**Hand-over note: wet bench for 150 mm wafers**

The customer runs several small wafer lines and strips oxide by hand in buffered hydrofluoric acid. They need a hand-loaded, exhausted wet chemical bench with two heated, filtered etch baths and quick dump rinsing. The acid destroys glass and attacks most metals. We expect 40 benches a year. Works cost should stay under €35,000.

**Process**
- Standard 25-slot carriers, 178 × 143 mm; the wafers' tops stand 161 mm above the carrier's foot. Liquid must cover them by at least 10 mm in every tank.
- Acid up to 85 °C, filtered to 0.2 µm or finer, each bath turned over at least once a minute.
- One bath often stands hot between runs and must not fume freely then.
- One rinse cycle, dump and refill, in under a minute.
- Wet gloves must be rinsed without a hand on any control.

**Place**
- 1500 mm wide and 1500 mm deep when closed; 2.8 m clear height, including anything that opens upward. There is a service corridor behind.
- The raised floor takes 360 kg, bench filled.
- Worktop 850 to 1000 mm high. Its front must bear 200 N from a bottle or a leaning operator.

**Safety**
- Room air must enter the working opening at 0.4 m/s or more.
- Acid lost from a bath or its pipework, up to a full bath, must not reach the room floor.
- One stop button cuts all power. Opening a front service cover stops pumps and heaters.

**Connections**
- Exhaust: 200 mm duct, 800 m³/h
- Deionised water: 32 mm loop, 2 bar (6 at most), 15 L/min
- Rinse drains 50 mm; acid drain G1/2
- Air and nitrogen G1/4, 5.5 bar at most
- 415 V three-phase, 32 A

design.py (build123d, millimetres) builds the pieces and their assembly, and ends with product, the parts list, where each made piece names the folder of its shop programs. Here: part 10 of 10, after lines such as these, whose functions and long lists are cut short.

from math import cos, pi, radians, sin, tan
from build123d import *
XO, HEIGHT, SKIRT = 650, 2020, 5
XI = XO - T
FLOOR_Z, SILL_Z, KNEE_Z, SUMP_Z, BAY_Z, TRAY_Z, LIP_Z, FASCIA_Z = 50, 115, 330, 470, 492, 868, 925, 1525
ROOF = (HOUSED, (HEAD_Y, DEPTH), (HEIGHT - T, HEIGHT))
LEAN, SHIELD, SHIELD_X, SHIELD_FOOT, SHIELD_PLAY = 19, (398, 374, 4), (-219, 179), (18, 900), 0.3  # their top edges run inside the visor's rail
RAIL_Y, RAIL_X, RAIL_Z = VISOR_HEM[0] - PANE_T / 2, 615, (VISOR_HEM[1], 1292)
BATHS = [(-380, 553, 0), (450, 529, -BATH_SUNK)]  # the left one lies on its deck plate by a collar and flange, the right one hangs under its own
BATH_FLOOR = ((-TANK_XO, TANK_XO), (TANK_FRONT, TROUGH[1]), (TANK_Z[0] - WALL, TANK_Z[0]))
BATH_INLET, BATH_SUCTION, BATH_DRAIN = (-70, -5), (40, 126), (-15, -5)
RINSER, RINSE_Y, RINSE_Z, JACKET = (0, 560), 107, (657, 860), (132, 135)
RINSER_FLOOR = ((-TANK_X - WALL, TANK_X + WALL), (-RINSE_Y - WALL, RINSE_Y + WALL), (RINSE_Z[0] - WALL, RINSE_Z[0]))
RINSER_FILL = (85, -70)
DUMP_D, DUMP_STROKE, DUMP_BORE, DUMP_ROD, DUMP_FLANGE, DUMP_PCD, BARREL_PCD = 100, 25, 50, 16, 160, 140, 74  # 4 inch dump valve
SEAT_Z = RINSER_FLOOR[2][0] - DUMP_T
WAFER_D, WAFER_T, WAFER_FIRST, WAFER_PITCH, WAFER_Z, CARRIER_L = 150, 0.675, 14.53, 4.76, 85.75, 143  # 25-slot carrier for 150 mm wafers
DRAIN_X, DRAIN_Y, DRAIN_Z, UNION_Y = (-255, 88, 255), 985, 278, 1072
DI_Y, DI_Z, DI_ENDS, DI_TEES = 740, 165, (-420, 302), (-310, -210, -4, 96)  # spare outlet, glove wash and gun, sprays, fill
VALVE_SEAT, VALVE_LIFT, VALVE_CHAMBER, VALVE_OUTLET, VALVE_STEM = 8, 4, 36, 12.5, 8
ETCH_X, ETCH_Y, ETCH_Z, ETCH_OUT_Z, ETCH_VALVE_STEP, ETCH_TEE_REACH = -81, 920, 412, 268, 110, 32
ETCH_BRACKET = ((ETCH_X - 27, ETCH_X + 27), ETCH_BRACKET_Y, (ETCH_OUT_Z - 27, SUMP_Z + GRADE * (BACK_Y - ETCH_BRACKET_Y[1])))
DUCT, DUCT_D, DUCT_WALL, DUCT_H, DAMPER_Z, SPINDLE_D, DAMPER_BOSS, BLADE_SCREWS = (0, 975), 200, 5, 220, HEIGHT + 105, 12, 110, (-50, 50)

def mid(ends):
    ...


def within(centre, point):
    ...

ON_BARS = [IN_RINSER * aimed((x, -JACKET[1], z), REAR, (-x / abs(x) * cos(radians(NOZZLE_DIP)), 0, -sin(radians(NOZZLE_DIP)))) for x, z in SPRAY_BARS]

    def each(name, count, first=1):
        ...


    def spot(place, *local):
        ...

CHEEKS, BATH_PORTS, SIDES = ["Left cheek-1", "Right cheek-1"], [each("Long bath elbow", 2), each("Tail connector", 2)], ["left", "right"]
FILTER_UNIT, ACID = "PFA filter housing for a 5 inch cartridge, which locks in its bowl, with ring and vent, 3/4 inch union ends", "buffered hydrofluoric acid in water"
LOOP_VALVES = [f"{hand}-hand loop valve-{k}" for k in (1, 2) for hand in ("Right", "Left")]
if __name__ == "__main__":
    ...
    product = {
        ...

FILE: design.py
        "spec": {
            "size": [2 * XO, None, None],
            "grams": 293000,
            "mates": [["Wafer carrier-1", "wafer slots 150"], ["Wafer-1", "wafer 150"], ["Etch socket-1", "G1/2"], *[[regulator, "G1/4"] for regulator in each("Regulator", 2)]],
            "wafer": WAFER_D, "meets": ["HF"], "range_c": [20, 85], "volts": 415, "watts": 2800, "bar": 4, "hot": {heater: 100 for heater in each("Heater", 2)},
            "wetted": [*each("Bath floor", 2), *each("Bath side", 4), *each("Bath weir", 4), *each("Bath back", 2), *each("Grid", 3), *each("Heater", 2), *each("Pump case", 2), *each("Pump bellows", 4), *each("Filter housing", 2),
                       *each("Etch drain valve", 2), *LOOP_VALVES, "Drain manifold-1", "Etch socket-1", "Rinser floor-1", "Dump door-1", "Sump floor-1", "Wafer carrier-1"],
            "flows": [
                {"of": "water", "bar": 0.02, "in": [*RINSER, RINSE_Z[0]], "out": [RINSER[0] + 50, RINSER[1] + 50, SEAT_Z - 10], "open": {"dump valve": DUMP_STROKE}, "bore": 15},
                {"of": "water", "bar": 2, "in": [DI_ENDS[1], UNION_Y, DI_Z], "out": [*within(RINSER, RINSER_FILL), mid(RINSER_FLOOR[2])], "open": {"fill cock": 90, "fill valve": VALVE_LIFT}, "shut": {"fill cock": 90, "fill valve": 0}, "bore": 8},
                {"of": "water", "bar": 2, "in": [DI_ENDS[1], UNION_Y, DI_Z], "out": spot(ON_BARS[0], 0, 0, JACKET[1]), "open": {"spray cock": 90, "spray valve": VALVE_LIFT}, "shut": {"spray cock": 0, "spray valve": VALVE_LIFT}, "bore": 8},
                *[{"of": ACID, "bar": 0.03, "in": spot(Pos(bath), *BATH_DRAIN, mid(BATH_FLOOR[2])), "out": [ETCH_X, ETCH_BRACKET[1][1], ETCH_OUT_Z],
                   "open": {f"{side} drain valve": VALVE_LIFT}, "shut": {f"{side} drain valve": 0}, "bore": 8} for side, bath in zip(SIDES, BATHS)],
                *[{"of": ACID, "bar": 0.03, "in": spot(Pos(bath), *BATH_SUCTION, mid(BATH_FLOOR[2])), "out": [ETCH_X, ETCH_BRACKET[1][1], ETCH_OUT_Z],
                   "open": {f"{side} suction cock": -90}, "shut": {f"{side} suction cock": 90}, "bore": 5} for side, bath in zip(SIDES, BATHS)],
                {"of": "air", "bar": 0.002, "in": [mid((-XI, SHIELD_X[0])), RAIL_Y, mid((LIP_Z, RAIL_Z[0]))], "out": [*DUCT, ROOF[2][0] + DUCT_H - 10], "bore": 20},
            ],
            # A full rinser with its carrier bears on the dump seat; the plant's air and water at their highest
            "loads": [{"on": "Dump seat-1", "newtons": 100}, {"in": "Dump cylinder barrel-1", "bar": 5.5}, {"in": "Long main pipe-1", "bar": 6}],
            "work": [{"drive": "dump valve", "by": "fluid", "out": "dump valve", "travel": DUMP_STROKE, "newtons": 400, "rated": 700}],
        },
    }
